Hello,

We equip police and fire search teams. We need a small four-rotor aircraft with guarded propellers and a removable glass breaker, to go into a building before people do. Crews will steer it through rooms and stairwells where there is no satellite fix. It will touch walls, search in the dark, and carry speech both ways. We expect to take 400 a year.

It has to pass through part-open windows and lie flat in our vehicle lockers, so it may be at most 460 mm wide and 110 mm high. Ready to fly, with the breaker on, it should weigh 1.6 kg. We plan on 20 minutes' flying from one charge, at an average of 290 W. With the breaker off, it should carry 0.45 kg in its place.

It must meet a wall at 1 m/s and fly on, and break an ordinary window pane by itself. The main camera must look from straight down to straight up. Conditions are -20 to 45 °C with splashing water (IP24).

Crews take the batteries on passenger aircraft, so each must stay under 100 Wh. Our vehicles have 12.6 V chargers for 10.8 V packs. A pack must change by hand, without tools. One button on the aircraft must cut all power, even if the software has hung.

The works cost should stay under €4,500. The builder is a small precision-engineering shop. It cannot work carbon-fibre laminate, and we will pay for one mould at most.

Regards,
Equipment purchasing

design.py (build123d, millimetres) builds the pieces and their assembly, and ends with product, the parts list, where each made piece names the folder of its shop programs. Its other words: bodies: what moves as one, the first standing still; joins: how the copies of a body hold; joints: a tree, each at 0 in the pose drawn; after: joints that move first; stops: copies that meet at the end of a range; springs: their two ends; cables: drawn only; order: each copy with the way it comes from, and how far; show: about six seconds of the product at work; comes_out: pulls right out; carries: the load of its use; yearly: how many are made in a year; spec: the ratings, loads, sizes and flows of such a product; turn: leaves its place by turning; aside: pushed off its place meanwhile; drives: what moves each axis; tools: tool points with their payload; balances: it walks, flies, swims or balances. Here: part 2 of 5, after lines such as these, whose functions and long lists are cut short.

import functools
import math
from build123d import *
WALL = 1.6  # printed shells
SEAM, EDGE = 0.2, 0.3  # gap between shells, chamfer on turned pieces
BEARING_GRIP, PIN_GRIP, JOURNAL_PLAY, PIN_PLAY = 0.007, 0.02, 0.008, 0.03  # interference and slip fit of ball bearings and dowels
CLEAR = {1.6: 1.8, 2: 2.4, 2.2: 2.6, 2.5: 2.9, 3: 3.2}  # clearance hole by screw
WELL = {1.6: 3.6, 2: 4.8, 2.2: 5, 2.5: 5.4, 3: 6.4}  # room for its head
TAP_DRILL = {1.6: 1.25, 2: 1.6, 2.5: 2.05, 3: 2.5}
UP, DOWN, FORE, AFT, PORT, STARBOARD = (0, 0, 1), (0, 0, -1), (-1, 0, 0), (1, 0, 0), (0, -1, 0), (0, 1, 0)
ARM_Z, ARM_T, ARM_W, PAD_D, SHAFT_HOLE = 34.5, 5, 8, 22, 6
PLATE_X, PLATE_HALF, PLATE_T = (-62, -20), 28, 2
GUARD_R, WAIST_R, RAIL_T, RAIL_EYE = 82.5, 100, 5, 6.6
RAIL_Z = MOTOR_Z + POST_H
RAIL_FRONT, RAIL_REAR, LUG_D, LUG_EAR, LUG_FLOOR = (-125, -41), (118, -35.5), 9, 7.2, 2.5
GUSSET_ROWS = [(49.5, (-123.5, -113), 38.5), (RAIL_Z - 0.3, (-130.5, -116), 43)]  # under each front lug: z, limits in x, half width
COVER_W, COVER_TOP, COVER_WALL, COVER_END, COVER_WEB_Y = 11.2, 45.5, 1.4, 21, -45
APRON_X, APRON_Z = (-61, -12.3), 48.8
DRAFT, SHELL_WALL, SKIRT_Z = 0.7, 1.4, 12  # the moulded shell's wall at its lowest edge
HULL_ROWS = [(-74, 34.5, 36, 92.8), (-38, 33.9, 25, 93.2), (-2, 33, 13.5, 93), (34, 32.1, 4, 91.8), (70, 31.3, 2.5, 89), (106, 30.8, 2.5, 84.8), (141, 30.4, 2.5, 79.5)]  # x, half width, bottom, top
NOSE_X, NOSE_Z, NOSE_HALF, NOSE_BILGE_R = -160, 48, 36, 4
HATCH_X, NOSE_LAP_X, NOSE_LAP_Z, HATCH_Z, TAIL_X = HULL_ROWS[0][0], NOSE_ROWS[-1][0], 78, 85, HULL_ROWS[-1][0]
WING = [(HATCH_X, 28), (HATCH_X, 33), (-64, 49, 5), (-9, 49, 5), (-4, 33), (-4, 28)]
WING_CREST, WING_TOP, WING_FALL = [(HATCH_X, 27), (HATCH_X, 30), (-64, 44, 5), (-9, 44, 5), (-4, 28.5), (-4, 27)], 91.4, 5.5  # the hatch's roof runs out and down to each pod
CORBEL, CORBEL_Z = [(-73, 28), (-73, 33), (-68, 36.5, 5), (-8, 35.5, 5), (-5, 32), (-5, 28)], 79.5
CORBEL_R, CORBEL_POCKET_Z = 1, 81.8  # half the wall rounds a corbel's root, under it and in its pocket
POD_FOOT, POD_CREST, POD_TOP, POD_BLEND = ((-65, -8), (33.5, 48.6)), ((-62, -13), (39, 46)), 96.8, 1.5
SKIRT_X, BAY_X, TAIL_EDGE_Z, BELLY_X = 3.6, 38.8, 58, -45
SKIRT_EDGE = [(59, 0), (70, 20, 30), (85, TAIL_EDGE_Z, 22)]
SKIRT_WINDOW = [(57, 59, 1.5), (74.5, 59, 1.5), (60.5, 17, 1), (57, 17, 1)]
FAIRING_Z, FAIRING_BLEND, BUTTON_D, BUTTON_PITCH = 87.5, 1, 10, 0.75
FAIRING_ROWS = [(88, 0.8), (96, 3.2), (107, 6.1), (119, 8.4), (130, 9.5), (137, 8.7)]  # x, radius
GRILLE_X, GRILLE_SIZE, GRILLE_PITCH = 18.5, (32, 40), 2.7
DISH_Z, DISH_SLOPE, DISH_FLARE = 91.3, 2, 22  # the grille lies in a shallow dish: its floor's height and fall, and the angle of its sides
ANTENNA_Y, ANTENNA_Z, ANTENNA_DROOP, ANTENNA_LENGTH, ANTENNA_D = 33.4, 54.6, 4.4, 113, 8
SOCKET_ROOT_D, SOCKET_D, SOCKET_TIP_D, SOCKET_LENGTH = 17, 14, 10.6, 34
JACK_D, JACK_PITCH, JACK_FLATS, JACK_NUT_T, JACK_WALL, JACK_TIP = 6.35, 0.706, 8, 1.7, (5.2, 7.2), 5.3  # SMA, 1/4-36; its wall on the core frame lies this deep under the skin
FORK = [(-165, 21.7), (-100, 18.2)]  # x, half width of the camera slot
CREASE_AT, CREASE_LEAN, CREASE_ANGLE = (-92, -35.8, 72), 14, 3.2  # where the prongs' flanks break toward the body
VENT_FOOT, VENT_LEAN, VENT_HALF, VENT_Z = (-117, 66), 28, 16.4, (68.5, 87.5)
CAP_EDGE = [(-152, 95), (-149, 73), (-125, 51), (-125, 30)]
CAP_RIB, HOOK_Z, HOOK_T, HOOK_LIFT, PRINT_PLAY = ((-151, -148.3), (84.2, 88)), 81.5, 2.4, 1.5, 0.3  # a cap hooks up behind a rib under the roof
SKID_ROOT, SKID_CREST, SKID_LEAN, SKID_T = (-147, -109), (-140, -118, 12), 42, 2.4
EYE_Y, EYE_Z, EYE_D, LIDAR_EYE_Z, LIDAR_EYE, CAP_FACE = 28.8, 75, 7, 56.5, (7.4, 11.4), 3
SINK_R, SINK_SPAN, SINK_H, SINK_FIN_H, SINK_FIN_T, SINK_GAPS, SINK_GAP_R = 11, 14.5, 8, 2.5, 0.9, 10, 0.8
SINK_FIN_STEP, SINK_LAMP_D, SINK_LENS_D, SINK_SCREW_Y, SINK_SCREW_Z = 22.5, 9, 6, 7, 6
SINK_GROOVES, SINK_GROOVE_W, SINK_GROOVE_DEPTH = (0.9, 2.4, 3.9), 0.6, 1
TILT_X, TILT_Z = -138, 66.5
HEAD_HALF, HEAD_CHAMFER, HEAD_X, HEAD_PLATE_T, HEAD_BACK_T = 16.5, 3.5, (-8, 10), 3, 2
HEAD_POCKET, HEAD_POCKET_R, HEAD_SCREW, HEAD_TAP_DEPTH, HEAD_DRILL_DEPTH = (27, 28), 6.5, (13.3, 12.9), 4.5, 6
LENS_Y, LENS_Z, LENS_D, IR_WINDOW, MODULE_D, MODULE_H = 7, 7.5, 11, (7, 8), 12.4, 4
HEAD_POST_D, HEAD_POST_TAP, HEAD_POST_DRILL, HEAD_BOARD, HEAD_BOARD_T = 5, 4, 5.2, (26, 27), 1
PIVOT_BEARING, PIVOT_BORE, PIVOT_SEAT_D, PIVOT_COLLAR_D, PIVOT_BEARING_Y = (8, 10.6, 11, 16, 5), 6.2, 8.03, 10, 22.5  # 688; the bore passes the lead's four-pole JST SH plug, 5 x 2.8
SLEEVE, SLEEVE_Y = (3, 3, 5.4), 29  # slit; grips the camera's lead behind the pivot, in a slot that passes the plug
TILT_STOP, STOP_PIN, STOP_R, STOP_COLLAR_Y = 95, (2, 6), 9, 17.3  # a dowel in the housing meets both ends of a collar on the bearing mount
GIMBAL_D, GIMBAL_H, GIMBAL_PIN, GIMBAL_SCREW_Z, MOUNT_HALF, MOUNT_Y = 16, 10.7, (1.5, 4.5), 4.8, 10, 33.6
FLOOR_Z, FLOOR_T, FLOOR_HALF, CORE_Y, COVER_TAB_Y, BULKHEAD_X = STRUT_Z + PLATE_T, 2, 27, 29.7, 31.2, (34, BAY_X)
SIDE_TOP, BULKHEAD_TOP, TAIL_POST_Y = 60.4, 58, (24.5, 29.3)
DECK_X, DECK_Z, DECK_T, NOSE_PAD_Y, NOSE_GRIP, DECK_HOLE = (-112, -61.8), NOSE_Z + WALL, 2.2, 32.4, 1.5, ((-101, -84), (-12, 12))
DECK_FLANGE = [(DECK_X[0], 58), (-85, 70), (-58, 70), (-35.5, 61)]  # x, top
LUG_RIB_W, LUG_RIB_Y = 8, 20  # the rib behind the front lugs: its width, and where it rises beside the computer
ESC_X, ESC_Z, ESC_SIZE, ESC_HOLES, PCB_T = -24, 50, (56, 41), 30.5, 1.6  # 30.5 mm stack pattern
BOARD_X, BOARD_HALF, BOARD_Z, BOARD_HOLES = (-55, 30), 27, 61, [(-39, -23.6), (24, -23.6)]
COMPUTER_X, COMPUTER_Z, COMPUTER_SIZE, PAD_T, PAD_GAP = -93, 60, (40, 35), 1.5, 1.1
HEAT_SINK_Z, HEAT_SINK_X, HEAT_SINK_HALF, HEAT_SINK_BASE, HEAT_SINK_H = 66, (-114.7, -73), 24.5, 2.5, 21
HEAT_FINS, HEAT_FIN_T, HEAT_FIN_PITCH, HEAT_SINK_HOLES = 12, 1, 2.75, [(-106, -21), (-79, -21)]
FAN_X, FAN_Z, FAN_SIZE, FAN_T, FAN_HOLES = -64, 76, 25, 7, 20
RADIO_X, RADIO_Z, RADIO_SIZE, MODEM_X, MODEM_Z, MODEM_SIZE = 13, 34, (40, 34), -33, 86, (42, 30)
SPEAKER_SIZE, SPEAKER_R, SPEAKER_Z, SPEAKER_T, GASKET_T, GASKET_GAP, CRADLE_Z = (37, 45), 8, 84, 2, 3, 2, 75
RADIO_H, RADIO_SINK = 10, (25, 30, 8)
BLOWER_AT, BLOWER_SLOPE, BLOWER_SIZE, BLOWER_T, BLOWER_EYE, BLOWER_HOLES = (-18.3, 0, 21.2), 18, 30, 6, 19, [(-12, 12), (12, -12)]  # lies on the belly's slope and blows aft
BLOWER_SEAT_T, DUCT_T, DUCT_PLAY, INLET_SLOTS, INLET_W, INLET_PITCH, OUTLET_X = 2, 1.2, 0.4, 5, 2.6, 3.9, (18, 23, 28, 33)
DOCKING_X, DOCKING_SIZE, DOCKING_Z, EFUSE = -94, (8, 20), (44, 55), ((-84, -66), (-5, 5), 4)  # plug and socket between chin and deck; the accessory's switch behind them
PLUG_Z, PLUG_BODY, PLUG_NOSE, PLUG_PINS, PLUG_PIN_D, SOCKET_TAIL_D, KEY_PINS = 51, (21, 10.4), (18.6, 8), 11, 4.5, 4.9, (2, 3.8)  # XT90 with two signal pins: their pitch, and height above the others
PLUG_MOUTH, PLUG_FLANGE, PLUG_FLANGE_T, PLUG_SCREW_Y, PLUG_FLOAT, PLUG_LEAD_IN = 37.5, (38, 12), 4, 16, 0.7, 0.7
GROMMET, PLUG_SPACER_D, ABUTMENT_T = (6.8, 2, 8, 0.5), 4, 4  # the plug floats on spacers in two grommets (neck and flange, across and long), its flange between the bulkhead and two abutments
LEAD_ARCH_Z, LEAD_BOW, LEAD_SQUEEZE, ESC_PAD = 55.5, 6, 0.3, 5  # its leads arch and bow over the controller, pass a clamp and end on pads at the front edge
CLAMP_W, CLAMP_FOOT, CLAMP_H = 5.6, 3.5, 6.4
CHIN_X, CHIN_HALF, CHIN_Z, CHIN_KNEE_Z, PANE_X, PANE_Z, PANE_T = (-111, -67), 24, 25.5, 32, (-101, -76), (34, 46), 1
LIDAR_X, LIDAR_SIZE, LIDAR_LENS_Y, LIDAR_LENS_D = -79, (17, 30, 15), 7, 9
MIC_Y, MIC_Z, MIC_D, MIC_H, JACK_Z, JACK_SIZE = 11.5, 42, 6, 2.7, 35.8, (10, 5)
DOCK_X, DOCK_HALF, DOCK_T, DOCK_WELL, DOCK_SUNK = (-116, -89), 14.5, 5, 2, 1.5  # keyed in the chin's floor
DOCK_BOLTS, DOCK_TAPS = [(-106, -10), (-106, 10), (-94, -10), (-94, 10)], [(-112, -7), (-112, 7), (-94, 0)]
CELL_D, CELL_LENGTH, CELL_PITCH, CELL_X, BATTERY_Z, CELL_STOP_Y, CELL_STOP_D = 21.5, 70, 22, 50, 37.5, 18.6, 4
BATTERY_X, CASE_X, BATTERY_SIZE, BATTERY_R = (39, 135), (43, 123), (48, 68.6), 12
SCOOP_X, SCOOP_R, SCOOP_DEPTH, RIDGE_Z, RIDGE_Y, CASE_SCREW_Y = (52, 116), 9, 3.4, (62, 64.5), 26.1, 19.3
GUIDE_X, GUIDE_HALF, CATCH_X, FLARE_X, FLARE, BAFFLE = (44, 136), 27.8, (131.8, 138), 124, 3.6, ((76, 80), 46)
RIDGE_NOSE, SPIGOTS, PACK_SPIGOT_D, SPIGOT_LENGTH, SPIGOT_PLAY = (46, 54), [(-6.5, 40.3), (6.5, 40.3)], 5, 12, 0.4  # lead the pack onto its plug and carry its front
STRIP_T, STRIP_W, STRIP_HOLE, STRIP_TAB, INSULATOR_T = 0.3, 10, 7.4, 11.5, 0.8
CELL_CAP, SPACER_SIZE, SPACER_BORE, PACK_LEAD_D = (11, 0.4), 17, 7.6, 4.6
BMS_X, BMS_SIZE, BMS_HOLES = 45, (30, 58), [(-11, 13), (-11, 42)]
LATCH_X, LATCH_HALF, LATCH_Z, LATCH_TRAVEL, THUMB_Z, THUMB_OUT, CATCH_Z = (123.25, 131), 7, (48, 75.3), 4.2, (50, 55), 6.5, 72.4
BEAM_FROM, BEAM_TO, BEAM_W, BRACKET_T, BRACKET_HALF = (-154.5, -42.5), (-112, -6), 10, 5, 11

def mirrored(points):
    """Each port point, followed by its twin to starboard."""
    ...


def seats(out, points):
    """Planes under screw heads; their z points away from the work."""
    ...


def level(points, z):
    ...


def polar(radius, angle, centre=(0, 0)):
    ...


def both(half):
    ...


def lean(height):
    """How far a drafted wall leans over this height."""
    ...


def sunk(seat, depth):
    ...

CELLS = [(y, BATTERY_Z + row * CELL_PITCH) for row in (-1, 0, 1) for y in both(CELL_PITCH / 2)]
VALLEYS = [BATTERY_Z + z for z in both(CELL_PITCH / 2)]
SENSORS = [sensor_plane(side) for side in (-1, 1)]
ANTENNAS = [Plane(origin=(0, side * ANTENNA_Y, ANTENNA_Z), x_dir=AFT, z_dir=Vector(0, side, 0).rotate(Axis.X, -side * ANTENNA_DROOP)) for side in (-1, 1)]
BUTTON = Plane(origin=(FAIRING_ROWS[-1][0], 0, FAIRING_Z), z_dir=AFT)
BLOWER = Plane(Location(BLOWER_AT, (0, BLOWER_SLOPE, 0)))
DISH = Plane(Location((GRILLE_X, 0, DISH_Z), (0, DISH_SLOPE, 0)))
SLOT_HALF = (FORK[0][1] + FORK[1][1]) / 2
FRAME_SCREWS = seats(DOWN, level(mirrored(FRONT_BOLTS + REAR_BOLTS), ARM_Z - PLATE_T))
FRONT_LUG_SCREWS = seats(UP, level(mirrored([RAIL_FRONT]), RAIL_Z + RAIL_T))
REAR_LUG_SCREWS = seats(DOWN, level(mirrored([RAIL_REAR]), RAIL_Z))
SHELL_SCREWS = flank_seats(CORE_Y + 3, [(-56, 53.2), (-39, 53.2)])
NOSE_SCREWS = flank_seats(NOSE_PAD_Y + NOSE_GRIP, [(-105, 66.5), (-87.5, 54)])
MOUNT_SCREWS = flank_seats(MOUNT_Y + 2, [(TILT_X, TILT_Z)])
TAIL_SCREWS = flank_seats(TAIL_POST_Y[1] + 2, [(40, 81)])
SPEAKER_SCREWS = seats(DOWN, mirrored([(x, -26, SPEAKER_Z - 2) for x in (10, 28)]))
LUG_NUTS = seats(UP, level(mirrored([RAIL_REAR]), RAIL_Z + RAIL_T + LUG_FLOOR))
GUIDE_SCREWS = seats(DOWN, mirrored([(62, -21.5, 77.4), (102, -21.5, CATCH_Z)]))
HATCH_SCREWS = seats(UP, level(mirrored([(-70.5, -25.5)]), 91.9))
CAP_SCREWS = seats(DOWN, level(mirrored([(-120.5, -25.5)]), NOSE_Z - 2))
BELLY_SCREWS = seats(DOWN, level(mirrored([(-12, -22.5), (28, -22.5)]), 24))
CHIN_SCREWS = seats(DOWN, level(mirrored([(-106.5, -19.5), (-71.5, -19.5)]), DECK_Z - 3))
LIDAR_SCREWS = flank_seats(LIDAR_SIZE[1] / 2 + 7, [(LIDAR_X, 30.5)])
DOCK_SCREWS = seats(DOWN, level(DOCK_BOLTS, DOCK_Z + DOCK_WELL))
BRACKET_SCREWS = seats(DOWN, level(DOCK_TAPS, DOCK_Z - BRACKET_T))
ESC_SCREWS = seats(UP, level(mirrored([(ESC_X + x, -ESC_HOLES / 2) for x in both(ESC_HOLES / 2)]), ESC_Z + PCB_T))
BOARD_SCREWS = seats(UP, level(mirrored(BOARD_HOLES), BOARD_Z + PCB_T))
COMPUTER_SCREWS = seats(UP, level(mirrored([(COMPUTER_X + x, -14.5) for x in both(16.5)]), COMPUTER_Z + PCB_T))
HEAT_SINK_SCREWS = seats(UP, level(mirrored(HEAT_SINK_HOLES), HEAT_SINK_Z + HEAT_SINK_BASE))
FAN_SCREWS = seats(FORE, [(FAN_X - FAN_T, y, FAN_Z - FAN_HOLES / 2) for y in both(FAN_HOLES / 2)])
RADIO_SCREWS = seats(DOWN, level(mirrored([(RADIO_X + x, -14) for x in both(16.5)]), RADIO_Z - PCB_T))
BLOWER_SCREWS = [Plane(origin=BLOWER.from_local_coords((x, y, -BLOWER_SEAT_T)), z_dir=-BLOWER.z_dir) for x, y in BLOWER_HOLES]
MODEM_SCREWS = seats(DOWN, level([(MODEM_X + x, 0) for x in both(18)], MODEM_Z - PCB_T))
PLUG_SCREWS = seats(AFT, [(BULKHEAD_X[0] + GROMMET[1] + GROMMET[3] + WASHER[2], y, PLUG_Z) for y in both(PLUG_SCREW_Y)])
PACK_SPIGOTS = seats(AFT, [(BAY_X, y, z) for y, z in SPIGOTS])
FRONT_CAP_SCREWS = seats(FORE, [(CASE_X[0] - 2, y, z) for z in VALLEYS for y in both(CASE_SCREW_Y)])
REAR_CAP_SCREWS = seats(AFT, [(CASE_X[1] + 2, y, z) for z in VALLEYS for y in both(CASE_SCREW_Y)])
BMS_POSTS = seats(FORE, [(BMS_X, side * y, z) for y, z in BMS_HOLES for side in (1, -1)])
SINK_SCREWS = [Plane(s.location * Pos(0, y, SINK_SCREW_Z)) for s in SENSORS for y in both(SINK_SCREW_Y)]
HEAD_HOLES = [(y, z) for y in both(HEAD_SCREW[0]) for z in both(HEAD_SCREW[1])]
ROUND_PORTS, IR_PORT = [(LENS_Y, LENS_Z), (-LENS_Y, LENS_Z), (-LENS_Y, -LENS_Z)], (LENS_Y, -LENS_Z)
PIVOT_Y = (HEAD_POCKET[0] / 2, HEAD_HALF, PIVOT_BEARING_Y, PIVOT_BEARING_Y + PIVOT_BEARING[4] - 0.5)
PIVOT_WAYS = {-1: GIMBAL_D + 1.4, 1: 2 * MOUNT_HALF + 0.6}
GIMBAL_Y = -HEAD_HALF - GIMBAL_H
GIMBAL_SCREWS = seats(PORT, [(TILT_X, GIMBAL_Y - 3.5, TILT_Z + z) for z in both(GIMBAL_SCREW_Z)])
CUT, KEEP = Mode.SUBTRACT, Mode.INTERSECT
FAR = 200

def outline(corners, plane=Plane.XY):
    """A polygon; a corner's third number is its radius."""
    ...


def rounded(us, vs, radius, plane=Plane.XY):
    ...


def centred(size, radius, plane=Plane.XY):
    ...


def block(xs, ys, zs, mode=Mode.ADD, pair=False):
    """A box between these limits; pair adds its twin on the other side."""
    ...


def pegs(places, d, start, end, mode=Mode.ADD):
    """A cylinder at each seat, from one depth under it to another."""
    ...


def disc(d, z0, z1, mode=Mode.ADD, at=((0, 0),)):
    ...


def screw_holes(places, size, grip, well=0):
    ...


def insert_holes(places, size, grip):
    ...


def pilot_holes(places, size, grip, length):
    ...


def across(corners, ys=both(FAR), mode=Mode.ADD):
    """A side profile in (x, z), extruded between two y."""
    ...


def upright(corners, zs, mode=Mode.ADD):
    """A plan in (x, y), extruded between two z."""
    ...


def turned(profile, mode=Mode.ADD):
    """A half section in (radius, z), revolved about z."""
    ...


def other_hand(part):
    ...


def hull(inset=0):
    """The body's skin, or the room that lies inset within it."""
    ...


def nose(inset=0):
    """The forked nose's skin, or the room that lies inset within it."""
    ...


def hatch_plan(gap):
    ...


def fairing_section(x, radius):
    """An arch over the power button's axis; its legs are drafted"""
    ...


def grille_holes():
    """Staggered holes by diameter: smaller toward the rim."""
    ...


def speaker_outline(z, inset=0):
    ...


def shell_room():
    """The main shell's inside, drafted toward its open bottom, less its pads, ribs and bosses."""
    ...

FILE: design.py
def corbel_pocket(side):
    """Cores out the shelf under a pod."""
    with BuildPart() as pocket:
        across([(-62, HATCH_Z), (-61, CORBEL_POCKET_Z), (-13, CORBEL_POCKET_Z), (-12, HATCH_Z)])
        extrude(outline([(side * y, z) for y, z in ((35, HATCH_Z), (35.2, CORBEL_POCKET_Z), (37, CORBEL_POCKET_Z), (45, HATCH_Z))], Plane.YZ), FAR, dir=FORE, mode=KEEP)
        fillet(pocket.edges().filter_by(Axis.X).group_by(Axis.Z)[0], CORBEL_R)
    return pocket.part


def corbel_cove(x, half):
    """A section of the round between the flank and a corbel's underside; it runs out just inside both."""
    run_out, leg = 0.02, 4 * CORBEL_R
    y, z = half - run_out, CORBEL_Z + run_out
    return outline([(y - 1, z - leg), (y, z - leg), (y, z, CORBEL_R), (y + leg, z), (y + leg, z + 1), (y - 1, z + 1)], Plane.YZ.offset(x))


def nut_pocket(seat):
    """A hexagon that keeps an M3 nut from turning, with the screw's hole under it."""
    with BuildPart() as pocket:
        with BuildSketch(seat):
            RegularPolygon(2.85, 6, major_radius=False)
        extrude(amount=6, taper=-DRAFT)
        pegs([seat], CLEAR[3], 0, LUG_FLOOR)
    return pocket.part


@functools.cache
def shell_skin():
    """The main shell's outside as one solid, with its openings."""
    (lug_x, lug_y), (low, high) = RAIL_REAR, (RAIL_Z - 3.5, RAIL_Z + RAIL_T + LUG_EAR)
    with BuildPart() as lug:  # the fork for a rail's rear end
        upright([(lug_x + side * half, y, r) for side, rows in ((1, 1), (-1, -1)) for half, y, r in ((LUG_D / 2 + 0.3, -29, 0), (LUG_D / 2, lug_y - LUG_D / 2, LUG_D / 2 - 0.1))[::rows]], (low, high))
        extrude(outline([(-28, low), (-28, high), (-42, high - lean(14)), (-42, low + lean(14))], Plane.YZ), FAR, dir=AFT, mode=KEEP)
        block(both(FAR), (-50, -31.6), (RAIL_Z - 0.3, RAIL_Z + RAIL_T), CUT)
        add(nut_pocket(LUG_NUTS[0]), mode=CUT)
    with BuildPart() as corbel:  # the shelf under a shoulder pod
        loft([corbel_cove(x, half) for x, half, *_ in HULL_ROWS])
        upright(CORBEL, (CORBEL_Z - 2 * CORBEL_R, CORBEL_Z), KEEP)
        loft([outline(CORBEL, Plane.XY.offset(CORBEL_Z)), outline(WING, Plane.XY.offset(HATCH_Z - 0.8))])
        upright(WING, (HATCH_Z - 0.8, HATCH_Z))
    with BuildPart() as skin:
        add(hull())
        loft([fairing_section(*row) for row in FAIRING_ROWS])
        fillet(skin.edges(Select.NEW), FAIRING_BLEND)
        add([lug.part, other_hand(lug.part), corbel.part, other_hand(corbel.part)])
        pegs(ANTENNAS, SOCKET_ROOT_D, 0, 1.6)
        # the open underside, the lap under the nose and the battery's bay
        across([(HATCH_X - 1, -1), (HATCH_X - 1, NOSE_LAP_Z), (NOSE_LAP_X, NOSE_LAP_Z), (NOSE_LAP_X, APRON_Z + SEAM), (APRON_X[1] + 0.3, APRON_Z + SEAM), (APRON_X[1] + 0.3, COVER_TOP + SEAM), (SKIRT_X, COVER_TOP + SEAM),
                (SKIRT_X, ARM_Z), (BAY_X + SEAM, ARM_Z), (BAY_X + SEAM, SKIRT_Z), (FAR, SKIRT_Z), (FAR, -1)], mode=CUT)
        across([*SKIRT_EDGE, (FAR, TAIL_EDGE_Z), (FAR, 0)], mode=CUT)
        across(SKIRT_WINDOW, mode=CUT)
        upright([(BAY_X, -RIDGE_Y), (BAY_X, RIDGE_Y), (TAIL_X + 1, RIDGE_Y + lean(TAIL_X - BAY_X)), (TAIL_X + 1, -RIDGE_Y - lean(TAIL_X - BAY_X))], (0, CATCH_Z), CUT)
        upright(hatch_plan(SEAM), (HATCH_Z, 100), CUT)
        add([corbel_pocket(side) for side in (-1, 1)], mode=CUT)
        with Locations(*[sunk(seat, 3) for seat in HATCH_SCREWS]):
            Cone(3, 3 + lean(5), 5, rotation=(180, 0, 0), align=(Align.CENTER, Align.CENTER, Align.MIN))
        insert_holes(HATCH_SCREWS, 2, 3)
        pegs(ANTENNAS, SOCKET_ROOT_D + 0.4, -3, 0, CUT)
        with BuildSketch(Plane.XZ), Locations((0, ANTENNA_Z - 15)):  # notches by which the shell comes down over the antenna jacks
            SlotCenterToCenter(30, 2 * SKIRT_X, rotation=90)
        extrude(amount=ANTENNA_Y + 2, both=True, mode=CUT)
        pegs([BUTTON], BUTTON_D, 0, 6, CUT)
        screw_holes(SHELL_SCREWS + TAIL_SCREWS, 2, 2, well=3)
        extrude(centred([side + 2 for side in GRILLE_SIZE], SPEAKER_R - 1.5, DISH), 2, taper=DISH_FLARE - 90, mode=CUT)
        with BuildSketch(Plane.XY.offset(SPEAKER_Z + SPEAKER_T + GASKET_GAP + 0.5)):
            for d, spots in grille_holes().items():
                with Locations(*spots):
                    Circle(d / 2)
        extrude(amount=8, mode=CUT)
    return skin.part


def make_main_shell():
    with BuildPart() as shell:
        add(shell_skin())
        add(shell_room(), mode=CUT)
        pegs(REAR_LUG_SCREWS, WELL[3], -4, 0, CUT)
    return shell.part


def make_battery_guide():
    """Two channels for the pack's ridges, joined by bridges, the last of which is the latch's catch."""
    bay, top, groove = BATTERY_SIZE[0] / 2 + 0.5, CATCH_Z + 2, RIDGE_Y + 0.3
    channel = [(bay, RIDGE_Z[0] - 2), (GUIDE_HALF, RIDGE_Z[0] - 2), (GUIDE_HALF, 69), (groove, top), (bay, top), (bay, RIDGE_Z[1] + 0.4), (groove, RIDGE_Z[1] + 0.4), (groove, RIDGE_Z[0]), (bay, RIDGE_Z[0])]
    with BuildPart() as guide:
        for side in (-1, 1):
            extrude(outline([(side * y, z) for y, z in channel], Plane.YZ.offset(GUIDE_X[0])), GUIDE_X[1] - GUIDE_X[0], dir=AFT)
            # the mouth flares to catch a pack that is held low, and a baffle stops one that has missed it
            lip, mouth = RIDGE_Z[0] - 2, GUIDE_X[1]
            across([(FLARE_X - 4, lip), (mouth, RIDGE_Z[0] - FLARE - 1), (mouth, lip)], (side * bay, side * GUIDE_HALF))
            loft([outline([(side * y, z) for y, z in ((bay - 1, low), (wide, low), (wide, high), (bay - 1, high))], Plane.YZ.offset(x))
                  for x, wide, low, high in ((FLARE_X, groove, RIDGE_Z[0], RIDGE_Z[1] + 0.4), (mouth, groove + 0.6, RIDGE_Z[0] - FLARE, RIDGE_Z[1] + FLARE))], mode=CUT)
            block(BAFFLE[0], (side * bay, side * GUIDE_HALF), (BAFFLE[1], lip))
        for seat in GUIDE_SCREWS[::2]:
            block([seat.origin.X + x for x in both(4.5)], both(bay), (CATCH_Z, top))
            pegs([seat, *seats(DOWN, [(seat.origin.X, -seat.origin.Y, seat.origin.Z)])], 8.6, CATCH_Z - seat.origin.Z, 2)
        upright([(CATCH_X[0], -bay), (GUIDE_X[1], -bay), (CATCH_X[1], 4 - bay), (CATCH_X[1], bay - 4), (GUIDE_X[1], bay), (CATCH_X[0], bay)], (CATCH_Z, LATCH_Z[1]))
        pegs(GUIDE_SCREWS, 3.2, 0, 2, CUT)
        pegs(GUIDE_SCREWS, 5.9, -8, 0, CUT)
    return guide.part


def make_top_hatch():
    tongue_top = SPEAKER_Z + SPEAKER_T + GASKET_GAP + 0.5
    with BuildPart() as wing:
        loft([outline(WING, Plane.XY.offset(HATCH_Z)), outline(WING_CREST, Plane.XY.offset(WING_TOP))])
        extrude(outline([(26, WING_TOP + 0.8), (50, WING_TOP + 0.8 - WING_FALL), (50, POD_TOP), (26, POD_TOP)], Plane.YZ), FAR, both=True, mode=CUT)
    with BuildPart() as pod:
        loft([rounded(*POD_FOOT, 4.5, Plane.XY.offset(HATCH_Z + 0.6)), rounded(*POD_CREST, 2.8, Plane.XY.offset(POD_TOP))])
        fillet(pod.edges().group_by(Axis.Z)[-1], 1.2)
        add(wing.part)
        fillet(pod.edges(Select.NEW).filter_by_position(Axis.Y, 0, POD_CREST[1][0] + 2), POD_BLEND)
        loft([rounded((-62, -12), (36, 46.5), 2.5, Plane.XY.offset(HATCH_Z)), rounded((-59.5, -15.5), (39.9, 44.9), 1, Plane.XY.offset(POD_TOP - 2))], mode=CUT)  # room for a cellular antenna
    with BuildPart() as fittings:
        pegs(HATCH_SCREWS, 6.4, -2, 3)
        pegs(MODEM_SCREWS, 5.5, PCB_T, 12)
        block((-9, -5), (23.6, 27.4), (tongue_top - 1.6, 95), pair=True)
        add(hull(WALL / 2), mode=KEEP)
    with BuildPart() as hatch:
        add(hull())
        add(pod.part)
        add(other_hand(pod.part))
        add(hull(WALL), mode=CUT)
        add(fittings.part)
        upright(hatch_plan(0), (HATCH_Z, 100), KEEP)
        block((-6, 0.5), (23.6, 27.4), (tongue_top - 1.6, tongue_top), pair=True)
        across([(HATCH_X, POD_TOP - 6), (HATCH_X + 0.4, HATCH_Z), (HATCH_X, HATCH_Z)], mode=CUT)  # lets it swing down behind the nose, tongues first
        block((-23, -19), (30, 38), (HATCH_Z, HATCH_Z + 1.9), CUT, pair=True)
        with Locations(*HATCH_SCREWS):
            CounterSinkHole(CLEAR[2] / 2, 2.25, 4, 90)
        pilot_holes(MODEM_SCREWS, 2.2, PCB_T, 6.5)
    return hatch.part


def radio_duct():
    """The blower's seat, and the trough that leads all its air through the radio's fins."""
    (length, width, height), base = RADIO_SINK, RADIO_Z - RADIO_H
    start, (front, back) = BLOWER_AT[0] + BLOWER_SIZE / 2 - 3, [RADIO_X + x for x in both(length / 2)]
    half, floor, top = width / 2 + DUCT_PLAY, base - height - DUCT_PLAY, base - DUCT_PLAY
    with BuildPart() as duct:
        block((start, back), both(half), (floor - DUCT_T, floor))
        block((start, back), (half, half + DUCT_T), (0, top), pair=True)
        block((start, front - DUCT_PLAY), both(half), (top - DUCT_T, top))
        extrude(centred((BLOWER_SIZE,) * 2, 2, BLOWER), -BLOWER_SEAT_T)
        extrude(centred((BLOWER_SIZE + 2 * SEAM,) * 2, 1, BLOWER), 2 * BLOWER_T, mode=CUT)
        add(hull(WALL / 2), mode=KEEP)
    return duct.part


def make_belly_pan():
    with BuildPart() as room:
        add(hull(WALL))
        block((BELLY_X + WALL, BAY_X - 2 * WALL), both(FAR), (0, ARM_Z), KEEP)
        pegs(BELLY_SCREWS, 7.6, -30, 2, CUT)
    with BuildPart() as pan:
        add(hull())
        across([(BELLY_X, 0), (BELLY_X, ARM_Z - SEAM), (BAY_X, ARM_Z - SEAM), (BAY_X, SKIRT_Z - SEAM), (FAR, SKIRT_Z - SEAM), (FAR, 0)], mode=KEEP)
        across([*SKIRT_EDGE, (FAR, TAIL_EDGE_Z), (FAR, 0)], mode=CUT)
        block((BAY_X, FAR), both(BATTERY_SIZE[0] / 2 + 0.6), (0, ARM_Z), CUT)
        add(room.part, mode=CUT)
        block((BELLY_X, BELLY_X + 3), both(PLATE_HALF + SEAM), (ARM_Z - PLATE_T - 0.1, ARM_Z), CUT)
        screw_holes(BELLY_SCREWS, 2, 2, well=30)
        with Locations(*[(x, 0, 0) for x in OUTLET_X]):  # the radio's air leaves here, and the hull drains
            Box(2, RADIO_SINK[1], 24, mode=CUT)
        add(radio_duct())
        with BuildSketch(BLOWER):  # the blower's inlet
            with GridLocations(INLET_PITCH, 0, INLET_SLOTS, 1):
                Rectangle(INLET_W, BLOWER_SIZE)
            Circle(BLOWER_EYE / 2 + 1, mode=KEEP)
        extrude(amount=-2 * BLOWER_SEAT_T, mode=CUT)
        screw_holes(BLOWER_SCREWS, 2, BLOWER_SEAT_T, well=2)
    return pan.part


def cap_region(gap):
    return [(-FAR, CAP_EDGE[0][1]), *[(x + gap, z) for x, z in CAP_EDGE], (-FAR, CAP_EDGE[-1][1])]


def pivot_way(side, toward, d):
    """The slot in a prong's inner wall by which the camera's pivot comes in."""
    with BuildSketch(Plane.XZ.offset(-side * SLOT_HALF)) as way, Locations((TILT_X + toward * 15, TILT_Z)):
        SlotCenterToCenter(30, d)
    extrude(way.sketch, 3.2, both=True, mode=CUT)


def pod_neck(sensor, gap=0):
    loft([stadium(SINK_R - drop + gap, sensor.offset(-depth)) for depth, drop in ((0, 0), (8, 0.6), (15 + gap, 3.5))], mode=CUT if gap else Mode.ADD)

def make_nose_shell():
    with BuildPart() as gusset:  # carries a front lug, and follows the neck of the pod below
        loft([rounded(xs, (-half, -30), 2.5, Plane.XY.offset(z)) for z, xs, half in GUSSET_ROWS])
        pod_neck(SENSORS[0], PRINT_PLAY)
    with BuildPart() as skid:
        with BuildSketch(Plane(origin=(0, -33, 85.2), x_dir=AFT, z_dir=Vector(PORT).rotate(Axis.X, SKID_LEAN))):
            add(outline([(SKID_ROOT[0], -1), (SKID_CREST[0] - 3, SKID_CREST[2] - 2, 7), (SKID_CREST[1], SKID_CREST[2], 7), (SKID_ROOT[1], 2.5), (SKID_ROOT[1], -1)]))
        extrude(amount=SKID_T / 2, both=True)
        fillet([e for face in skid.faces().sort_by(SortBy.AREA)[-2:] for e in face.edges()], SKID_T / 3)
    with BuildPart() as fittings:
        pegs(NOSE_SCREWS, 7.5, -1.5, NOSE_GRIP)
        block((TILT_X - 6, TILT_X + MOUNT_HALF), (MOUNT_Y, 40), (TILT_Z - 9, TILT_Z + 10), pair=True)
        block((TILT_X - 6, TILT_X + MOUNT_HALF), (MOUNT_Y - 2, 40), (TILT_Z + MOUNT_HALF + PRINT_PLAY, TILT_Z + MOUNT_HALF + 1.8), pair=True)
        block(CAP_RIB[0], (FORK[0][1], NOSE_HALF), CAP_RIB[1], pair=True)
        pegs(CAP_SCREWS, 6.4, 3, 7)
        block((RAIL_FRONT[0] - 2, NOSE_SCREWS[0].origin.X), (NOSE_PAD_Y + PRINT_PLAY, 40), (NOSE_Z, RAIL_Z + 9), pair=True)  # backs each front lug
        # ribs under the roof close the heat sink's channels, so that the fan's air leaves by the vent
        block((VENT_FOOT[0], HATCH_X), (VENT_HALF - WALL, VENT_HALF), (VENT_Z[1], FAR), pair=True)
        block((HATCH_X - 2, HATCH_X), both(VENT_HALF), (VENT_Z[1], FAR))
        add(nose(WALL / 2), mode=KEEP)
    with BuildPart() as shell:
        add(nose())
        facet = Vector(PORT).rotate(Axis.Z, CREASE_ANGLE).rotate(Axis.Y, CREASE_LEAN)
        for side in (-1, 1):
            with Locations(Plane(origin=(CREASE_AT[0], -side * CREASE_AT[1], CREASE_AT[2]), z_dir=(facet.X, -side * facet.Y, facet.Z))):
                Cylinder(50, 5, align=(Align.CENTER, Align.CENTER, Align.MIN), mode=CUT)
        add([skid.part, other_hand(skid.part), gusset.part, other_hand(gusset.part)])
        pegs(FRONT_LUG_SCREWS, LUG_D - 1, RAIL_T, RAIL_T + 8)
        add(nose(WALL), mode=CUT)
        add(fittings.part)
        across(cap_region(SEAM), mode=CUT)
        block((HATCH_X - SEAM, 0), both(FAR), (NOSE_LAP_Z - SEAM, FAR), CUT)
        block((NOSE_LAP_X - SEAM, 0), both(FAR), (0, FAR), CUT)
        block((VENT_FOOT[0], -100), both(VENT_HALF), VENT_Z, CUT)
        block(*DECK_HOLE, (NOSE_Z, DECK_Z), CUT)
        for side, d in PIVOT_WAYS.items():
            pivot_way(side, -1, d)
        screw_holes(NOSE_SCREWS + MOUNT_SCREWS, 2, 2, well=3)
        screw_holes(CHIN_SCREWS, 2.5, 3)
        insert_holes(FRONT_LUG_SCREWS, 3, RAIL_T)
        insert_holes(CAP_SCREWS, 2, 2)
    return shell.part


def stadium(radius, plane):
    with BuildSketch(plane) as sketch:
        SlotCenterToCenter(SINK_SPAN, 2 * radius)
    return sketch.sketch


def prong_cap(side):
    """A prong's tip with the neck for its finned pod. The port one is cut away below to clear the breaker."""
    index, face = (side + 1) // 2, NOSE_X + CAP_FACE
    sensor, front = SENSORS[index], Plane.YZ.offset(NOSE_X)
    chin = [(-FAR, 62), (NOSE_X, 62), (-147, NOSE_Z - 0.5), (-FAR, NOSE_Z - 0.5)]
    brow = [(NOSE_X - 1, 81.5), (NOSE_X + 5, 88.5), (NOSE_X - 1, 95)]
    with BuildPart() as room:
        add(nose(WALL))
        across([(face, 82), (face + 5, 87), (-100, 95), (-100, 40), *([(-138, 40), (face, 61.5)] if side < 0 else [(face, 40)])], (0, side * FAR), KEEP)
    with BuildPart() as hook:
        catch, neck, flanks = CAP_RIB[0][1] + PRINT_PLAY, HOOK_Z + HOOK_T, (0, side * FAR)
        across([(face - 1, HOOK_Z), (catch + 2.4, HOOK_Z), (catch + 2.4, 90), (catch, 90), (catch, neck), (face - 1, neck)], flanks)
        add(nose(WALL + PRINT_PLAY), mode=KEEP)
    with BuildPart() as cap:
        add(nose())
        across(cap_region(0), (0, side * FAR), KEEP)
        across(brow, mode=CUT)
        if side < 0:
            across(chin, mode=CUT)
            extrude(rounded((-36.4, -23), (EYE_Z - 7, EYE_Z + 7.5), 4, front.offset(-1.5)), 8)
        else:
            extrude(rounded((22.2, 35.6), (NOSE_Z + 1, 81), 3, front.offset(-0.8)), 2)
        pod_neck(sensor)
        block((-128, -117), (side * 22, side * 29), (NOSE_Z - 2, NOSE_Z))
        across([*CAP_EDGE[:3], (CAP_EDGE[2][0], NOSE_Z), (-100, NOSE_Z), (-100, 95)], (0, side * (NOSE_HALF + 0.3)), CUT)
        extrude(stadium(SINK_R + 0.4, sensor), SINK_H + 12, mode=CUT)
        add(room.part, mode=CUT)
        add(hook.part)
        block((face, CAP_RIB[0][0] - 0.5), (side * (FORK[0][1] + 0.5), side * (NOSE_HALF - 2)), (HOOK_Z, CAP_RIB[1][0] + 0.3))
        pivot_way(side, 1, PIVOT_WAYS[side])
        # the tracking camera's flared opening, and the lidar's window
        eye = seats(FORE, [(NOSE_X, side * EYE_Y, EYE_Z)])
        pegs(eye, EYE_D, -2, CAP_FACE, CUT)
        loft([rounded([side * EYE_Y + y for y in both(w / 2)], [EYE_Z + z for z in both(h / 2)], w / 2 - 0.2, front.offset(x)) for x, w, h in ((-1.6, 10.5, 12.5), (1, 7.6, 7.8))], mode=CUT)
        if side > 0:
            extrude(centred(LIDAR_EYE, 2, Plane(origin=(NOSE_X - 1, EYE_Y, LIDAR_EYE_Z), x_dir=STARBOARD, z_dir=AFT)), CAP_FACE + 1, mode=CUT)
        # room behind the pod's lens and lamp, and the way up for their leads
        pegs([Plane(sensor.location * Pos(x, 0, 0)) for x in both(SINK_SPAN / 2)], 12, 0, 5, CUT)
        extrude(stadium(3.2, sensor), -9, mode=CUT)
        disc(8, 45, DECK_Z + 1, CUT, [(-135, side * 29.5)])
        insert_holes(SINK_SCREWS[2 * index:2 * index + 2], 1.6, SINK_SCREW_Z)
        screw_holes([CAP_SCREWS[index]], 2, 2, well=12)
    return cap.part


def make_port_prong_cap():
    return prong_cap(-1)


def make_starboard_prong_cap():
    return prong_cap(1)


def sink_gap():
    """One gap between two radial fins, pointing along x from its hub's centre."""
    half = SINK_FIN_STEP / 2
    apex = (SINK_FIN_T / 2 / math.sin(math.radians(half)), 0)
    return outline([(*apex, SINK_GAP_R), polar(SINK_R, -half, apex), polar(SINK_R, half, apex)])


def sink_gap_angles(end):
    return [90 - 90 * end + SINK_FIN_STEP * (k - (SINK_GAPS - 1) / 2) for k in range(SINK_GAPS)]


def make_finned_sink():
    screws = seats(UP, [(0, y, SINK_SCREW_Z) for y in both(SINK_SCREW_Y)])
    with BuildPart() as sink:
        extrude(stadium(SINK_R, Plane.XY), SINK_H)
        for z in SINK_GROOVES:
            with BuildSketch(Plane.XY.offset(z)):
                SlotCenterToCenter(SINK_SPAN, 2 * SINK_R + 2)
                SlotCenterToCenter(SINK_SPAN, 2 * (SINK_R - SINK_GROOVE_DEPTH), mode=CUT)
            extrude(amount=SINK_GROOVE_W, mode=CUT)
        gap = sink_gap()
        with BuildSketch(Plane.XY.offset(SINK_H)):
            with Locations(*[Location((end * SINK_SPAN / 2, 0), angle) for end in (-1, 1) for angle in sink_gap_angles(end)]):
                add(gap)
        extrude(amount=-SINK_FIN_H, mode=CUT)
        disc(SINK_LENS_D, 0, SINK_H, CUT, [(-SINK_SPAN / 2, 0)])
        disc(SINK_LAMP_D, 0, SINK_H, CUT, [(SINK_SPAN / 2, 0)])
        screw_holes(screws, 1.6, SINK_H, well=3)
    return sink.part


def make_antenna_socket():
    """A boot that is bonded on the rod and comes off with it; in a knock its flange bears on the shell."""
    bore = ANTENNA_D / 2 + 0.1
    with BuildPart() as socket:
        turned([(bore, PRINT_PLAY), (SOCKET_ROOT_D / 2, PRINT_PLAY), (SOCKET_ROOT_D / 2, 1.1), (SOCKET_D / 2, 2.5, 3), (SOCKET_TIP_D / 2, SOCKET_LENGTH, 0.6), (bore, SOCKET_LENGTH)])
    return socket.part


def make_lidar_housing():
    flare = (CHIN_X[0] - 0.6, CHIN_X[1] + 0.6), both(CHIN_HALF + 0.6)
    with BuildPart() as housing:
        loft([rounded((CHIN_X[0] + 1, CHIN_X[1] - 1), both(CHIN_HALF - 2.5), 2, Plane.XY.offset(CHIN_Z)), rounded(*flare, 2, Plane.XY.offset(CHIN_KNEE_Z))])
        extrude(rounded(CHIN_X, both(CHIN_HALF), 2, Plane.XY.offset(CHIN_KNEE_Z)), NOSE_Z - CHIN_KNEE_Z)
        extrude(rounded((CHIN_X[0] + 2.4, CHIN_X[1] - 2.4), both(CHIN_HALF - 3.6), 1, Plane.XY.offset(CHIN_Z + 2)), NOSE_Z, mode=CUT)
        block((PANE_X[0] + 1, PANE_X[1] - 1), both(CHIN_HALF), (PANE_Z[0] + 1, PANE_Z[1] - 1), CUT)
        block((PANE_X[0] - 0.15, PANE_X[1] + 0.15), (CHIN_HALF - PANE_T, CHIN_HALF), (PANE_Z[0] - 0.15, PANE_Z[1] + 0.15), CUT, pair=True)
        # columns, bosses, ribs over the accessory rail, and openings
        pegs(CHIN_SCREWS, 7.8, CHIN_Z + 2 - CHIN_SCREWS[0].origin.Z, NOSE_Z - CHIN_SCREWS[0].origin.Z)
        pegs(LIDAR_SCREWS, 6.6, 0.5, 7)
        pegs(DOCK_SCREWS, 8, DOCK_T - DOCK_WELL, 10.5)
        block((CHIN_X[0] + 2, DOCK_X[1] + 1), both(DOCK_HALF + 2), (CHIN_Z + 1, CHIN_Z + DOCK_SUNK + 2.5))
        shelf = [DOCKING_X + x for x in both(DOCKING_SIZE[0] / 2)]
        block(shelf, (DOCKING_SIZE[1] / 2 - 1.6, DOCKING_SIZE[1] / 2 + 0.4), (CHIN_Z + 2, DOCKING_Z[0]), pair=True)
        block((DOCK_X[1] - 2.5, DOCK_X[1] + 0.5), both(CHIN_HALF - 3), (CHIN_Z + 1, CHIN_KNEE_Z + 1.5))
        block((CHIN_X[0] + 2, DOCK_X[1]), both(1.5), (CHIN_Z + 1, CHIN_KNEE_Z + 0.5))
        block((DOCK_X[0], DOCK_X[1] + SEAM), both(DOCK_HALF + SEAM), (CHIN_Z, CHIN_Z + DOCK_SUNK), CUT)
        pegs(BRACKET_SCREWS[2:], 4, 0, BRACKET_T + DOCK_T + 0.8, CUT)
        screw_holes(CHIN_SCREWS, 2.5, 2, well=25)
        screw_holes(LIDAR_SCREWS, 2, 7, well=4)
        insert_holes(DOCK_SCREWS, 3, DOCK_T - DOCK_WELL)
        disc(LIDAR_LENS_D + 0.6, CHIN_Z, CHIN_Z + 2, CUT, [(LIDAR_X, y) for y in both(LIDAR_LENS_Y)])
        mics = seats(FORE, [(CHIN_X[0], y, MIC_Z) for y in both(MIC_Y)])
        pegs(mics, 1.5, -1, 2, CUT)
        pegs(mics, MIC_D + 0.1, 1, 3, CUT)
        block((CHIN_X[0] - 1, CHIN_X[0] + 2.4), both(JACK_SIZE[0] / 2 + 0.1), [JACK_Z + z for z in both(JACK_SIZE[1] / 2 + 0.1)], CUT)
    return housing.part


def make_side_pane():
    with BuildPart() as pane:
        extrude(centred((PANE_X[1] - PANE_X[0], PANE_Z[1] - PANE_Z[0]), 1), PANE_T)
    return pane.part


def make_accessory_rail():
    with BuildPart() as rail:
        extrude(rounded(DOCK_X, both(DOCK_HALF), 3), DOCK_T)
        screw_holes(seats(DOWN, level(DOCK_BOLTS, DOCK_WELL)), 3, DOCK_T, well=DOCK_WELL)
        disc(3, 0, DOCK_T, CUT, DOCK_TAPS)
    return rail.part


def make_core_frame():
    """The chassis on the centre plates that carries the boards and takes the shells' screws."""
    top, deck_top, front = FLOOR_Z + FLOOR_T, DECK_Z + DECK_T, NOSE_LAP_X + SEAM
    down_to = lambda places, z: places[0].origin.Z - z
    with BuildPart() as core:
        block((front, BULKHEAD_X[1]), both(FLOOR_HALF), (FLOOR_Z, top))
        extrude(rounded((-3, BULKHEAD_X[0]), both(11), 1.5, Plane.XY.offset(FLOOR_Z)), FLOOR_T, mode=CUT)
        block((1, 19), (17.5, 23.5), (FLOOR_Z, top), CUT, pair=True)
        block((front, DECK_X[1]), both(CORE_Y), (FLOOR_Z, deck_top))
        block(DECK_X, both(CORE_Y), (DECK_Z, deck_top))
        block([DOCKING_X + x for x in both(DOCKING_SIZE[0] / 2 + 0.1)], both(DOCKING_SIZE[1] / 2 + 0.1), (DECK_Z, deck_top), CUT)
        for side in (-1, 1):  # flanges that carry the nose back to the frame
            across([(DECK_X[0], deck_top), *DECK_FLANGE, (DECK_FLANGE[-1][0], deck_top)], (side * (CORE_Y - DECK_T), side * CORE_Y))
        # side walls, with a window for the rear phase wires, carry the bulkhead; its two posts carry the shell's tail and the battery
        block((-42.5, BULKHEAD_X[0]), (FLOOR_HALF - 2, FLOOR_HALF), (top, SIDE_TOP), pair=True)
        extrude(rounded((-25, -15), (top + 1.5, 51.5), 2, Plane.XZ), FLOOR_HALF, both=True, mode=CUT)
        block(BULKHEAD_X, both(FLOOR_HALF), (ARM_Z, BULKHEAD_TOP))
        abutment = BULKHEAD_X[0] - PLUG_FLANGE_T - SEAM  # takes the push of the incoming pack from the plug's flange
        block((abutment - ABUTMENT_T, abutment), (PLUG_BODY[0] / 2 + PLUG_FLOAT, FLOOR_HALF), (top, PLUG_Z + PLUG_FLANGE[1] / 2), pair=True)
        tail = TAIL_SCREWS[0].origin
        block((BULKHEAD_X[0], tail.X + 3.4), TAIL_POST_Y, (FLOOR_Z, tail.Z + 3.4), pair=True)
        # each antenna jack's hexagon lies in a pocket, and its nut bears on a boss
        block(both(7), (FLOOR_HALF - 3, FLOOR_HALF), (top, SIDE_TOP), pair=True)
        pegs(ANTENNAS, JACK_FLATS + 2, *JACK_WALL)
        for antenna in ANTENNAS:
            with BuildSketch(antenna.offset(-JACK_WALL[1])):
                RegularPolygon(JACK_FLATS / 2 + 0.15, 6, major_radius=False)
            extrude(amount=-4, mode=CUT)
        pegs(ANTENNAS, JACK_D + 0.25, 0, JACK_WALL[1], CUT)
        # posts for the shells' screws
        block((front, -52.5), (CORE_Y - 6, CORE_Y), (FLOOR_Z, 58), pair=True)
        block((-42.5, -35.5), (21, CORE_Y), (FLOOR_Z, BOARD_Z), pair=True)
        for seat in NOSE_SCREWS[::2]:
            block([seat.origin.X + x for x in both(3.2)], (NOSE_PAD_Y - 5, NOSE_PAD_Y), (deck_top - 0.4, seat.origin.Z + 3.2), pair=True)
        # a rib crosses the deck under the computer and backs both front posts against a blow on a front lug
        rib_x, rib_end = [NOSE_SCREWS[0].origin.X + x for x in both(LUG_RIB_W / 2)], NOSE_PAD_Y - 4.4
        block(rib_x, both(rib_end), (deck_top - 0.4, COMPUTER_Z - 1))
        block(rib_x, (LUG_RIB_Y, rib_end), (deck_top - 0.4, HEAT_SINK_Z - PRINT_PLAY), pair=True)
        # bosses
        pegs(FRAME_SCREWS, 7.2, 2 * PLATE_T + ARM_T, 15.8)
        pegs(ESC_SCREWS, 6, PCB_T, down_to(ESC_SCREWS, top))
        pegs(BOARD_SCREWS[2:], 6, PCB_T, down_to(BOARD_SCREWS, top))
        pegs(COMPUTER_SCREWS, 5, PCB_T, down_to(COMPUTER_SCREWS, deck_top))
        pegs(HEAT_SINK_SCREWS, 5.5, HEAT_SINK_BASE, down_to(HEAT_SINK_SCREWS, deck_top))
        pegs(RADIO_SCREWS, 5.5, PCB_T, -down_to(RADIO_SCREWS, FLOOR_Z))
        pegs(BELLY_SCREWS, 6.4, 2, -down_to(BELLY_SCREWS, FLOOR_Z))
        pegs(CHIN_SCREWS, 7.4, 3, 9)
        block((FAN_X, FAN_X + 3), (FAN_HOLES / 2 - 2.5, FAN_HOLES / 2 + 2.5), (deck_top - 1, FAN_SCREWS[0].origin.Z), pair=True)
        pegs(FAN_SCREWS, 5.4, FAN_T, FAN_T + 7.5)
        # holes
        insert_holes(FRAME_SCREWS, 3, 2 * PLATE_T + ARM_T)
        insert_holes(SHELL_SCREWS, 2, 3)
        insert_holes(CHIN_SCREWS, 2.5, 3)
        insert_holes(NOSE_SCREWS, 2, NOSE_GRIP)
        insert_holes(BELLY_SCREWS + TAIL_SCREWS, 2, 2)
        pilot_holes(ESC_SCREWS, 2.9, PCB_T, 9.5)
        pilot_holes(BOARD_SCREWS + COMPUTER_SCREWS + RADIO_SCREWS, 2.2, PCB_T, 6.5)
        pilot_holes(HEAT_SINK_SCREWS, 2.2, HEAT_SINK_BASE, 9.5)
        pilot_holes(FAN_SCREWS, 2.2, FAN_T, 13)
        block(BULKHEAD_X, both(PLUG_BODY[0] / 2 + PLUG_FLOAT), (PLUG_Z - PLUG_BODY[1] / 2 - PLUG_FLOAT, BULKHEAD_TOP), CUT)
        pegs(PLUG_SCREWS, GROMMET[0], 0, BULKHEAD_X[1] - BULKHEAD_X[0], CUT)
        with BuildSketch(Plane.YZ.offset(BULKHEAD_X[0] + GROMMET[1])), Locations((0, PLUG_Z)):
            SlotCenterToCenter(2 * PLUG_SCREW_Y, GROMMET[2] + PLUG_FLOAT)
        extrude(amount=BULKHEAD_X[1] - BULKHEAD_X[0], mode=CUT)
        with Locations(*PACK_SPIGOTS):
            CounterSinkHole((PACK_SPIGOT_D + SPIGOT_PLAY) / 2, PACK_SPIGOT_D / 2 + 0.7, BULKHEAD_X[1] - BULKHEAD_X[0], 90)
    return core.part


def make_lead_clamp():
    """Bridges the controller's front screws and presses both battery leads on its board, so that no pull or push reaches their pads."""
    ears = [(0, y) for y in both(ESC_HOLES / 2)]
    with BuildPart() as clamp:
        with BuildSketch():
            SlotCenterToCenter(ESC_HOLES + 1, CLAMP_W, rotation=90)
        extrude(amount=CLAMP_FOOT)
        block(both(CLAMP_W / 2), both(ESC_HOLES / 2 - 3.2), (0, CLAMP_H))
        block(both(CLAMP_W / 2), both((PLUG_PINS + PACK_LEAD_D) / 2), (0, PACK_LEAD_D / 2 - LEAD_SQUEEZE), CUT)
        pegs(seats(AFT, [(0, y, PACK_LEAD_D / 2 - LEAD_SQUEEZE) for y in both(PLUG_PINS / 2)]), PACK_LEAD_D, *both(CLAMP_W), CUT)
        disc(CLEAR[3], 0, CLAMP_FOOT, CUT, ears)
    return clamp.part


def make_speaker_cradle():
    """Holds the loudspeaker to its gasket, and is its back volume."""
    with BuildPart() as cradle:
        extrude(speaker_outline(CRADLE_Z), SPEAKER_Z - CRADLE_Z)
        for ears in [seat.origin for seat in SPEAKER_SCREWS[1::2]]:
            extrude(rounded([ears.X + x for x in both(4)], both(ears.Y + 2.7), 2.5, Plane.XY.offset(ears.Z)), SPEAKER_Z - ears.Z)
        screw_holes(SPEAKER_SCREWS, 2.2, 2)
        extrude(speaker_outline(CRADLE_Z + 1.2, 1.4), SPEAKER_Z - CRADLE_Z, mode=CUT)
        disc(4, CRADLE_Z, CRADLE_Z + 2, CUT, [(GRILLE_X, -14)])
    return cradle.part


def make_speaker_gasket():
    with BuildPart() as gasket:
        extrude(centred(SPEAKER_SIZE, SPEAKER_R), GASKET_T)
        extrude(centred([v - 6 for v in SPEAKER_SIZE], SPEAKER_R - 3), GASKET_T, mode=CUT)
    return gasket.part


def heat_sink_section():
    fins = [(k - (HEAT_FINS - 1) / 2) * HEAT_FIN_PITCH for k in range(HEAT_FINS)]
    comb = [p for y in fins for p in ((y - HEAT_FIN_T / 2, HEAT_SINK_BASE), (y - HEAT_FIN_T / 2, HEAT_SINK_H), (y + HEAT_FIN_T / 2, HEAT_SINK_H), (y + HEAT_FIN_T / 2, HEAT_SINK_BASE))]
    return [(HEAT_SINK_HALF, 0), (-HEAT_SINK_HALF, 0), (-HEAT_SINK_HALF, HEAT_SINK_BASE), *comb, (HEAT_SINK_HALF, HEAT_SINK_BASE)]


def make_heat_sink():
    start, end = HEAT_SINK_X
    with BuildPart() as sink:
        extrude(outline(heat_sink_section(), Plane.YZ.offset(start)), end - start, dir=AFT)
        across([(start, 0), (start + HEAT_SINK_H * math.tan(math.radians(VENT_LEAN)), HEAT_SINK_H), (start, HEAT_SINK_H)], mode=CUT)
        disc(CLEAR[2.2], 0, HEAT_SINK_BASE, CUT, mirrored(HEAT_SINK_HOLES))
    return sink.part


# ---- Camera head: housing and front plate are built with z forward from the face between them
def head_outline(z):
    a, b = HEAD_HALF, HEAD_HALF - HEAD_CHAMFER
    return outline([(a, -b), (a, b), (b, a), (-b, a), (-a, b), (-a, -b), (-b, -a), (b, -a)], Plane.XY.offset(z))


def make_camera_housing():
    depth, axis = HEAD_X[1] - HEAD_X[0], HEAD_X[0]
    with BuildPart() as housing:
        extrude(head_outline(0), -depth)
        extrude(centred(HEAD_POCKET, HEAD_POCKET_R), HEAD_BACK_T - depth, mode=CUT)
        disc(TAP_DRILL[1.6], -HEAD_DRILL_DEPTH, 0, CUT, HEAD_HOLES)
        disc(1.6, -HEAD_TAP_DEPTH, 0, CUT, HEAD_HOLES)
        pegs(seats((-1, 0, 0), [(-HEAD_HALF, 0, axis)]), PIVOT_BEARING[0], 0, 4, CUT)
        pegs(seats((-1, 0, 0), [(-HEAD_HALF, STOP_R, axis)]), STOP_PIN[0] - PIN_GRIP, 0, 5, CUT)
        pegs(seats((1, 0, 0), [(HEAD_HALF, 0, axis)]), CLEAR[2], 0, 4, CUT)
        pegs(seats((1, 0, 0), [(HEAD_HALF, 0, axis - GIMBAL_PIN[1])]), GIMBAL_PIN[0] + 0.1, 0, 4, CUT)
    return housing.part


def make_camera_plate():
    with BuildPart() as plate:
        extrude(head_outline(0), HEAD_PLATE_T)
        disc(HEAD_POST_D, -MODULE_H, 0)
        disc(LENS_D, 0, HEAD_PLATE_T, CUT, ROUND_PORTS)
        extrude(Pos(*IR_PORT) * centred(IR_WINDOW, 1.6), HEAD_PLATE_T, mode=CUT)
        disc(CLEAR[1.6], 0, HEAD_PLATE_T, CUT, HEAD_HOLES)
        disc(TAP_DRILL[2], -MODULE_H, HEAD_POST_DRILL - MODULE_H, CUT)
        disc(2, -MODULE_H, HEAD_POST_TAP - MODULE_H, CUT)
    return plate.part


def pivot_profile():
    (start, wall, bearing, end), seat, collar, journal = PIVOT_Y, PIVOT_SEAT_D / 2, PIVOT_COLLAR_D / 2, (PIVOT_BEARING[0] + BEARING_GRIP) / 2
    return [(seat - EDGE, start), (seat, start + EDGE), (seat, wall), (collar, wall), (collar, bearing), (journal, bearing), (journal, end - EDGE), (journal - EDGE, end)]


def make_camera_pivot():
    with BuildPart() as pivot:
        turned([(PIVOT_BORE / 2, PIVOT_Y[0]), *pivot_profile(), (PIVOT_BORE / 2, PIVOT_Y[-1])])
    return pivot.part


def mount_block(ys):
    extrude(rounded([TILT_X + x for x in both(MOUNT_HALF)], [TILT_Z + z for z in both(MOUNT_HALF)], 3, Plane.XZ.offset(-max(ys))), abs(ys[1] - ys[0]), dir=PORT)


def make_gimbal_mount():
    with BuildPart() as mount:
        mount_block((GIMBAL_Y, -MOUNT_Y))
        insert_holes(MOUNT_SCREWS[:1], 2, 2)
        screw_holes(GIMBAL_SCREWS, 1.6, 3.5, well=4)
    return mount.part


def make_bearing_mount():
    seat, (_, _, _, outside, width) = seats(PORT, [(TILT_X, PIVOT_BEARING_Y, TILT_Z)]), PIVOT_BEARING
    with BuildPart() as mount:
        mount_block((PIVOT_BEARING_Y, MOUNT_Y))
        # the collar fills what the stop pin doesn't sweep: the pin stands upright when the camera looks ahead
        reach = TILT_STOP + math.degrees(math.asin(STOP_PIN[0] / 2 / STOP_R))
        with BuildSketch(Plane(origin=(TILT_X, STOP_COLLAR_Y, TILT_Z), x_dir=UP, z_dir=STARBOARD)):
            Circle(MOUNT_HALF - 0.1)
            add(outline([(0, 0), *[polar(2 * MOUNT_HALF, reach + (360 - 2 * reach) * k / 3) for k in range(4)]]), mode=KEEP)
        extrude(amount=PIVOT_BEARING_Y - STOP_COLLAR_Y)
        pegs(seat, outside + 0.4, STOP_COLLAR_Y - PIVOT_BEARING_Y, 0, CUT)
        pegs(seat, outside + 0.05, 0, width, CUT)
        with Locations(seat[0]):
            CounterSinkHole(1, outside / 2 + 0.2, 1, 90)
        pegs(seat, outside - 2, width, width + 2, CUT)
        block((TILT_X - 2, TILT_X + MOUNT_HALF), [SLEEVE_Y + y for y in both(SLEEVE[1] / 2)], [TILT_Z + z for z in both(SLEEVE[2] / 2)], CUT)
        insert_holes(MOUNT_SCREWS[1:], 2, 2)
    return mount.part


# ---- Battery
def battery_section(x, inset=0):
    return rounded(both(BATTERY_SIZE[0] / 2 - inset), [BATTERY_Z + z for z in both(BATTERY_SIZE[1] / 2 - inset)], BATTERY_R - inset, Plane.YZ.offset(x))


SCOOP_AXES = [(side * (BATTERY_SIZE[0] / 2 + SCOOP_R - SCOOP_DEPTH), z) for side in (-1, 1) for z in VALLEYS]

def make_battery_case():
    (start, end), floor = CASE_X, CELL_X + CELL_LENGTH + STRIP_T
    with BuildPart() as case:
        extrude(battery_section(start), end - start)
        for side in (-1, 1):
            across([(RIDGE_NOSE[0], RIDGE_Z[1] - 0.8), (RIDGE_NOSE[1], RIDGE_Z[0]), (end, RIDGE_Z[0]), (end, RIDGE_Z[1]), (RIDGE_NOSE[0], RIDGE_Z[1])], (side * 20, side * RIDGE_Y))
            upright([(RIDGE_NOSE[0], side * (RIDGE_Y - 0.6)), (RIDGE_NOSE[0] + 3, side * RIDGE_Y), (RIDGE_NOSE[0], side * RIDGE_Y)], RIDGE_Z, CUT)
        across([(66, 4), (70, 0), (116, 0), (120, 4)], (5, 9))  # skids
        across([(66, 4), (70, 0), (116, 0), (120, 4)], (-9, -5))
        for y, z in SCOOP_AXES:
            with BuildSketch(Plane.XY.offset(z)):
                add(outline([(SCOOP_X[0] - 2, y), (SCOOP_X[0] - 2, y + SCOOP_R, SCOOP_R - 1), (SCOOP_X[1] + 1, y + SCOOP_R, SCOOP_R - 1), (SCOOP_X[1] + 1, y)]))
            revolve(axis=Axis((0, y, z), AFT), mode=CUT)
        # six merged cradles, in which silicone beds the cells, and the board's chamber
        with BuildSketch(Plane.YZ.offset(start)):
            with Locations(*CELLS):
                Circle(CELL_D / 2 + SEAM)
            with Locations((0, BATTERY_Z)):
                Rectangle(CELL_PITCH + 11, 2 * CELL_PITCH)
                Rectangle(CELL_PITCH, 2 * CELL_PITCH + 11)
        extrude(amount=floor - start, mode=CUT)
        extrude(centred([v + 1 for v in BMS_SIZE], 3.5, Plane(origin=(start, 0, BATTERY_Z), x_dir=STARBOARD, z_dir=AFT)), CELL_X - start, mode=CUT)
        pilot_holes(FRONT_CAP_SCREWS + REAR_CAP_SCREWS, 2.2, 2, 6.5)
    return case.part


def make_battery_front_cap():
    with BuildPart() as cap:
        extrude(battery_section(BATTERY_X[0]), CASE_X[0] - BATTERY_X[0])
        chamfer(cap.faces().sort_by(Axis.X)[0].edges(), 1)
        extrude(battery_section(BATTERY_X[0] + WALL, 2), 4, mode=CUT)
        pegs(FRONT_CAP_SCREWS, 7, -1, 2)
        pegs(BMS_POSTS, 5, BATTERY_X[0] + 1 - BMS_X, 0)
        pegs(PACK_SPIGOTS, PACK_SPIGOT_D + 3, -3.2, 0)
        pegs(PACK_SPIGOTS, PACK_SPIGOT_D, 0, SPIGOT_LENGTH - 3)
        with Locations(*[sunk(seat, SPIGOT_LENGTH - 1.5) for seat in PACK_SPIGOTS]):
            Cone(PACK_SPIGOT_D / 2 - 1.3, PACK_SPIGOT_D / 2, 3)
        # a post before each cell keeps it off the board in a crash
        pegs(seats(AFT, [(CELL_X, math.copysign(CELL_STOP_Y, y), z) for y, z in CELLS]), CELL_STOP_D, 0.1, CELL_X - BATTERY_X[0] - 1)
        screw_holes(FRONT_CAP_SCREWS, 2.2, 2, well=3)
        pegs(BMS_POSTS, 2.9, -2, 0, CUT)
        block((BATTERY_X[0], CASE_X[0]), both(PLUG_BODY[0] / 2 + 0.3), [PLUG_Z + z for z in both(PLUG_BODY[1] / 2 + 0.3)], CUT)
    return cap.part
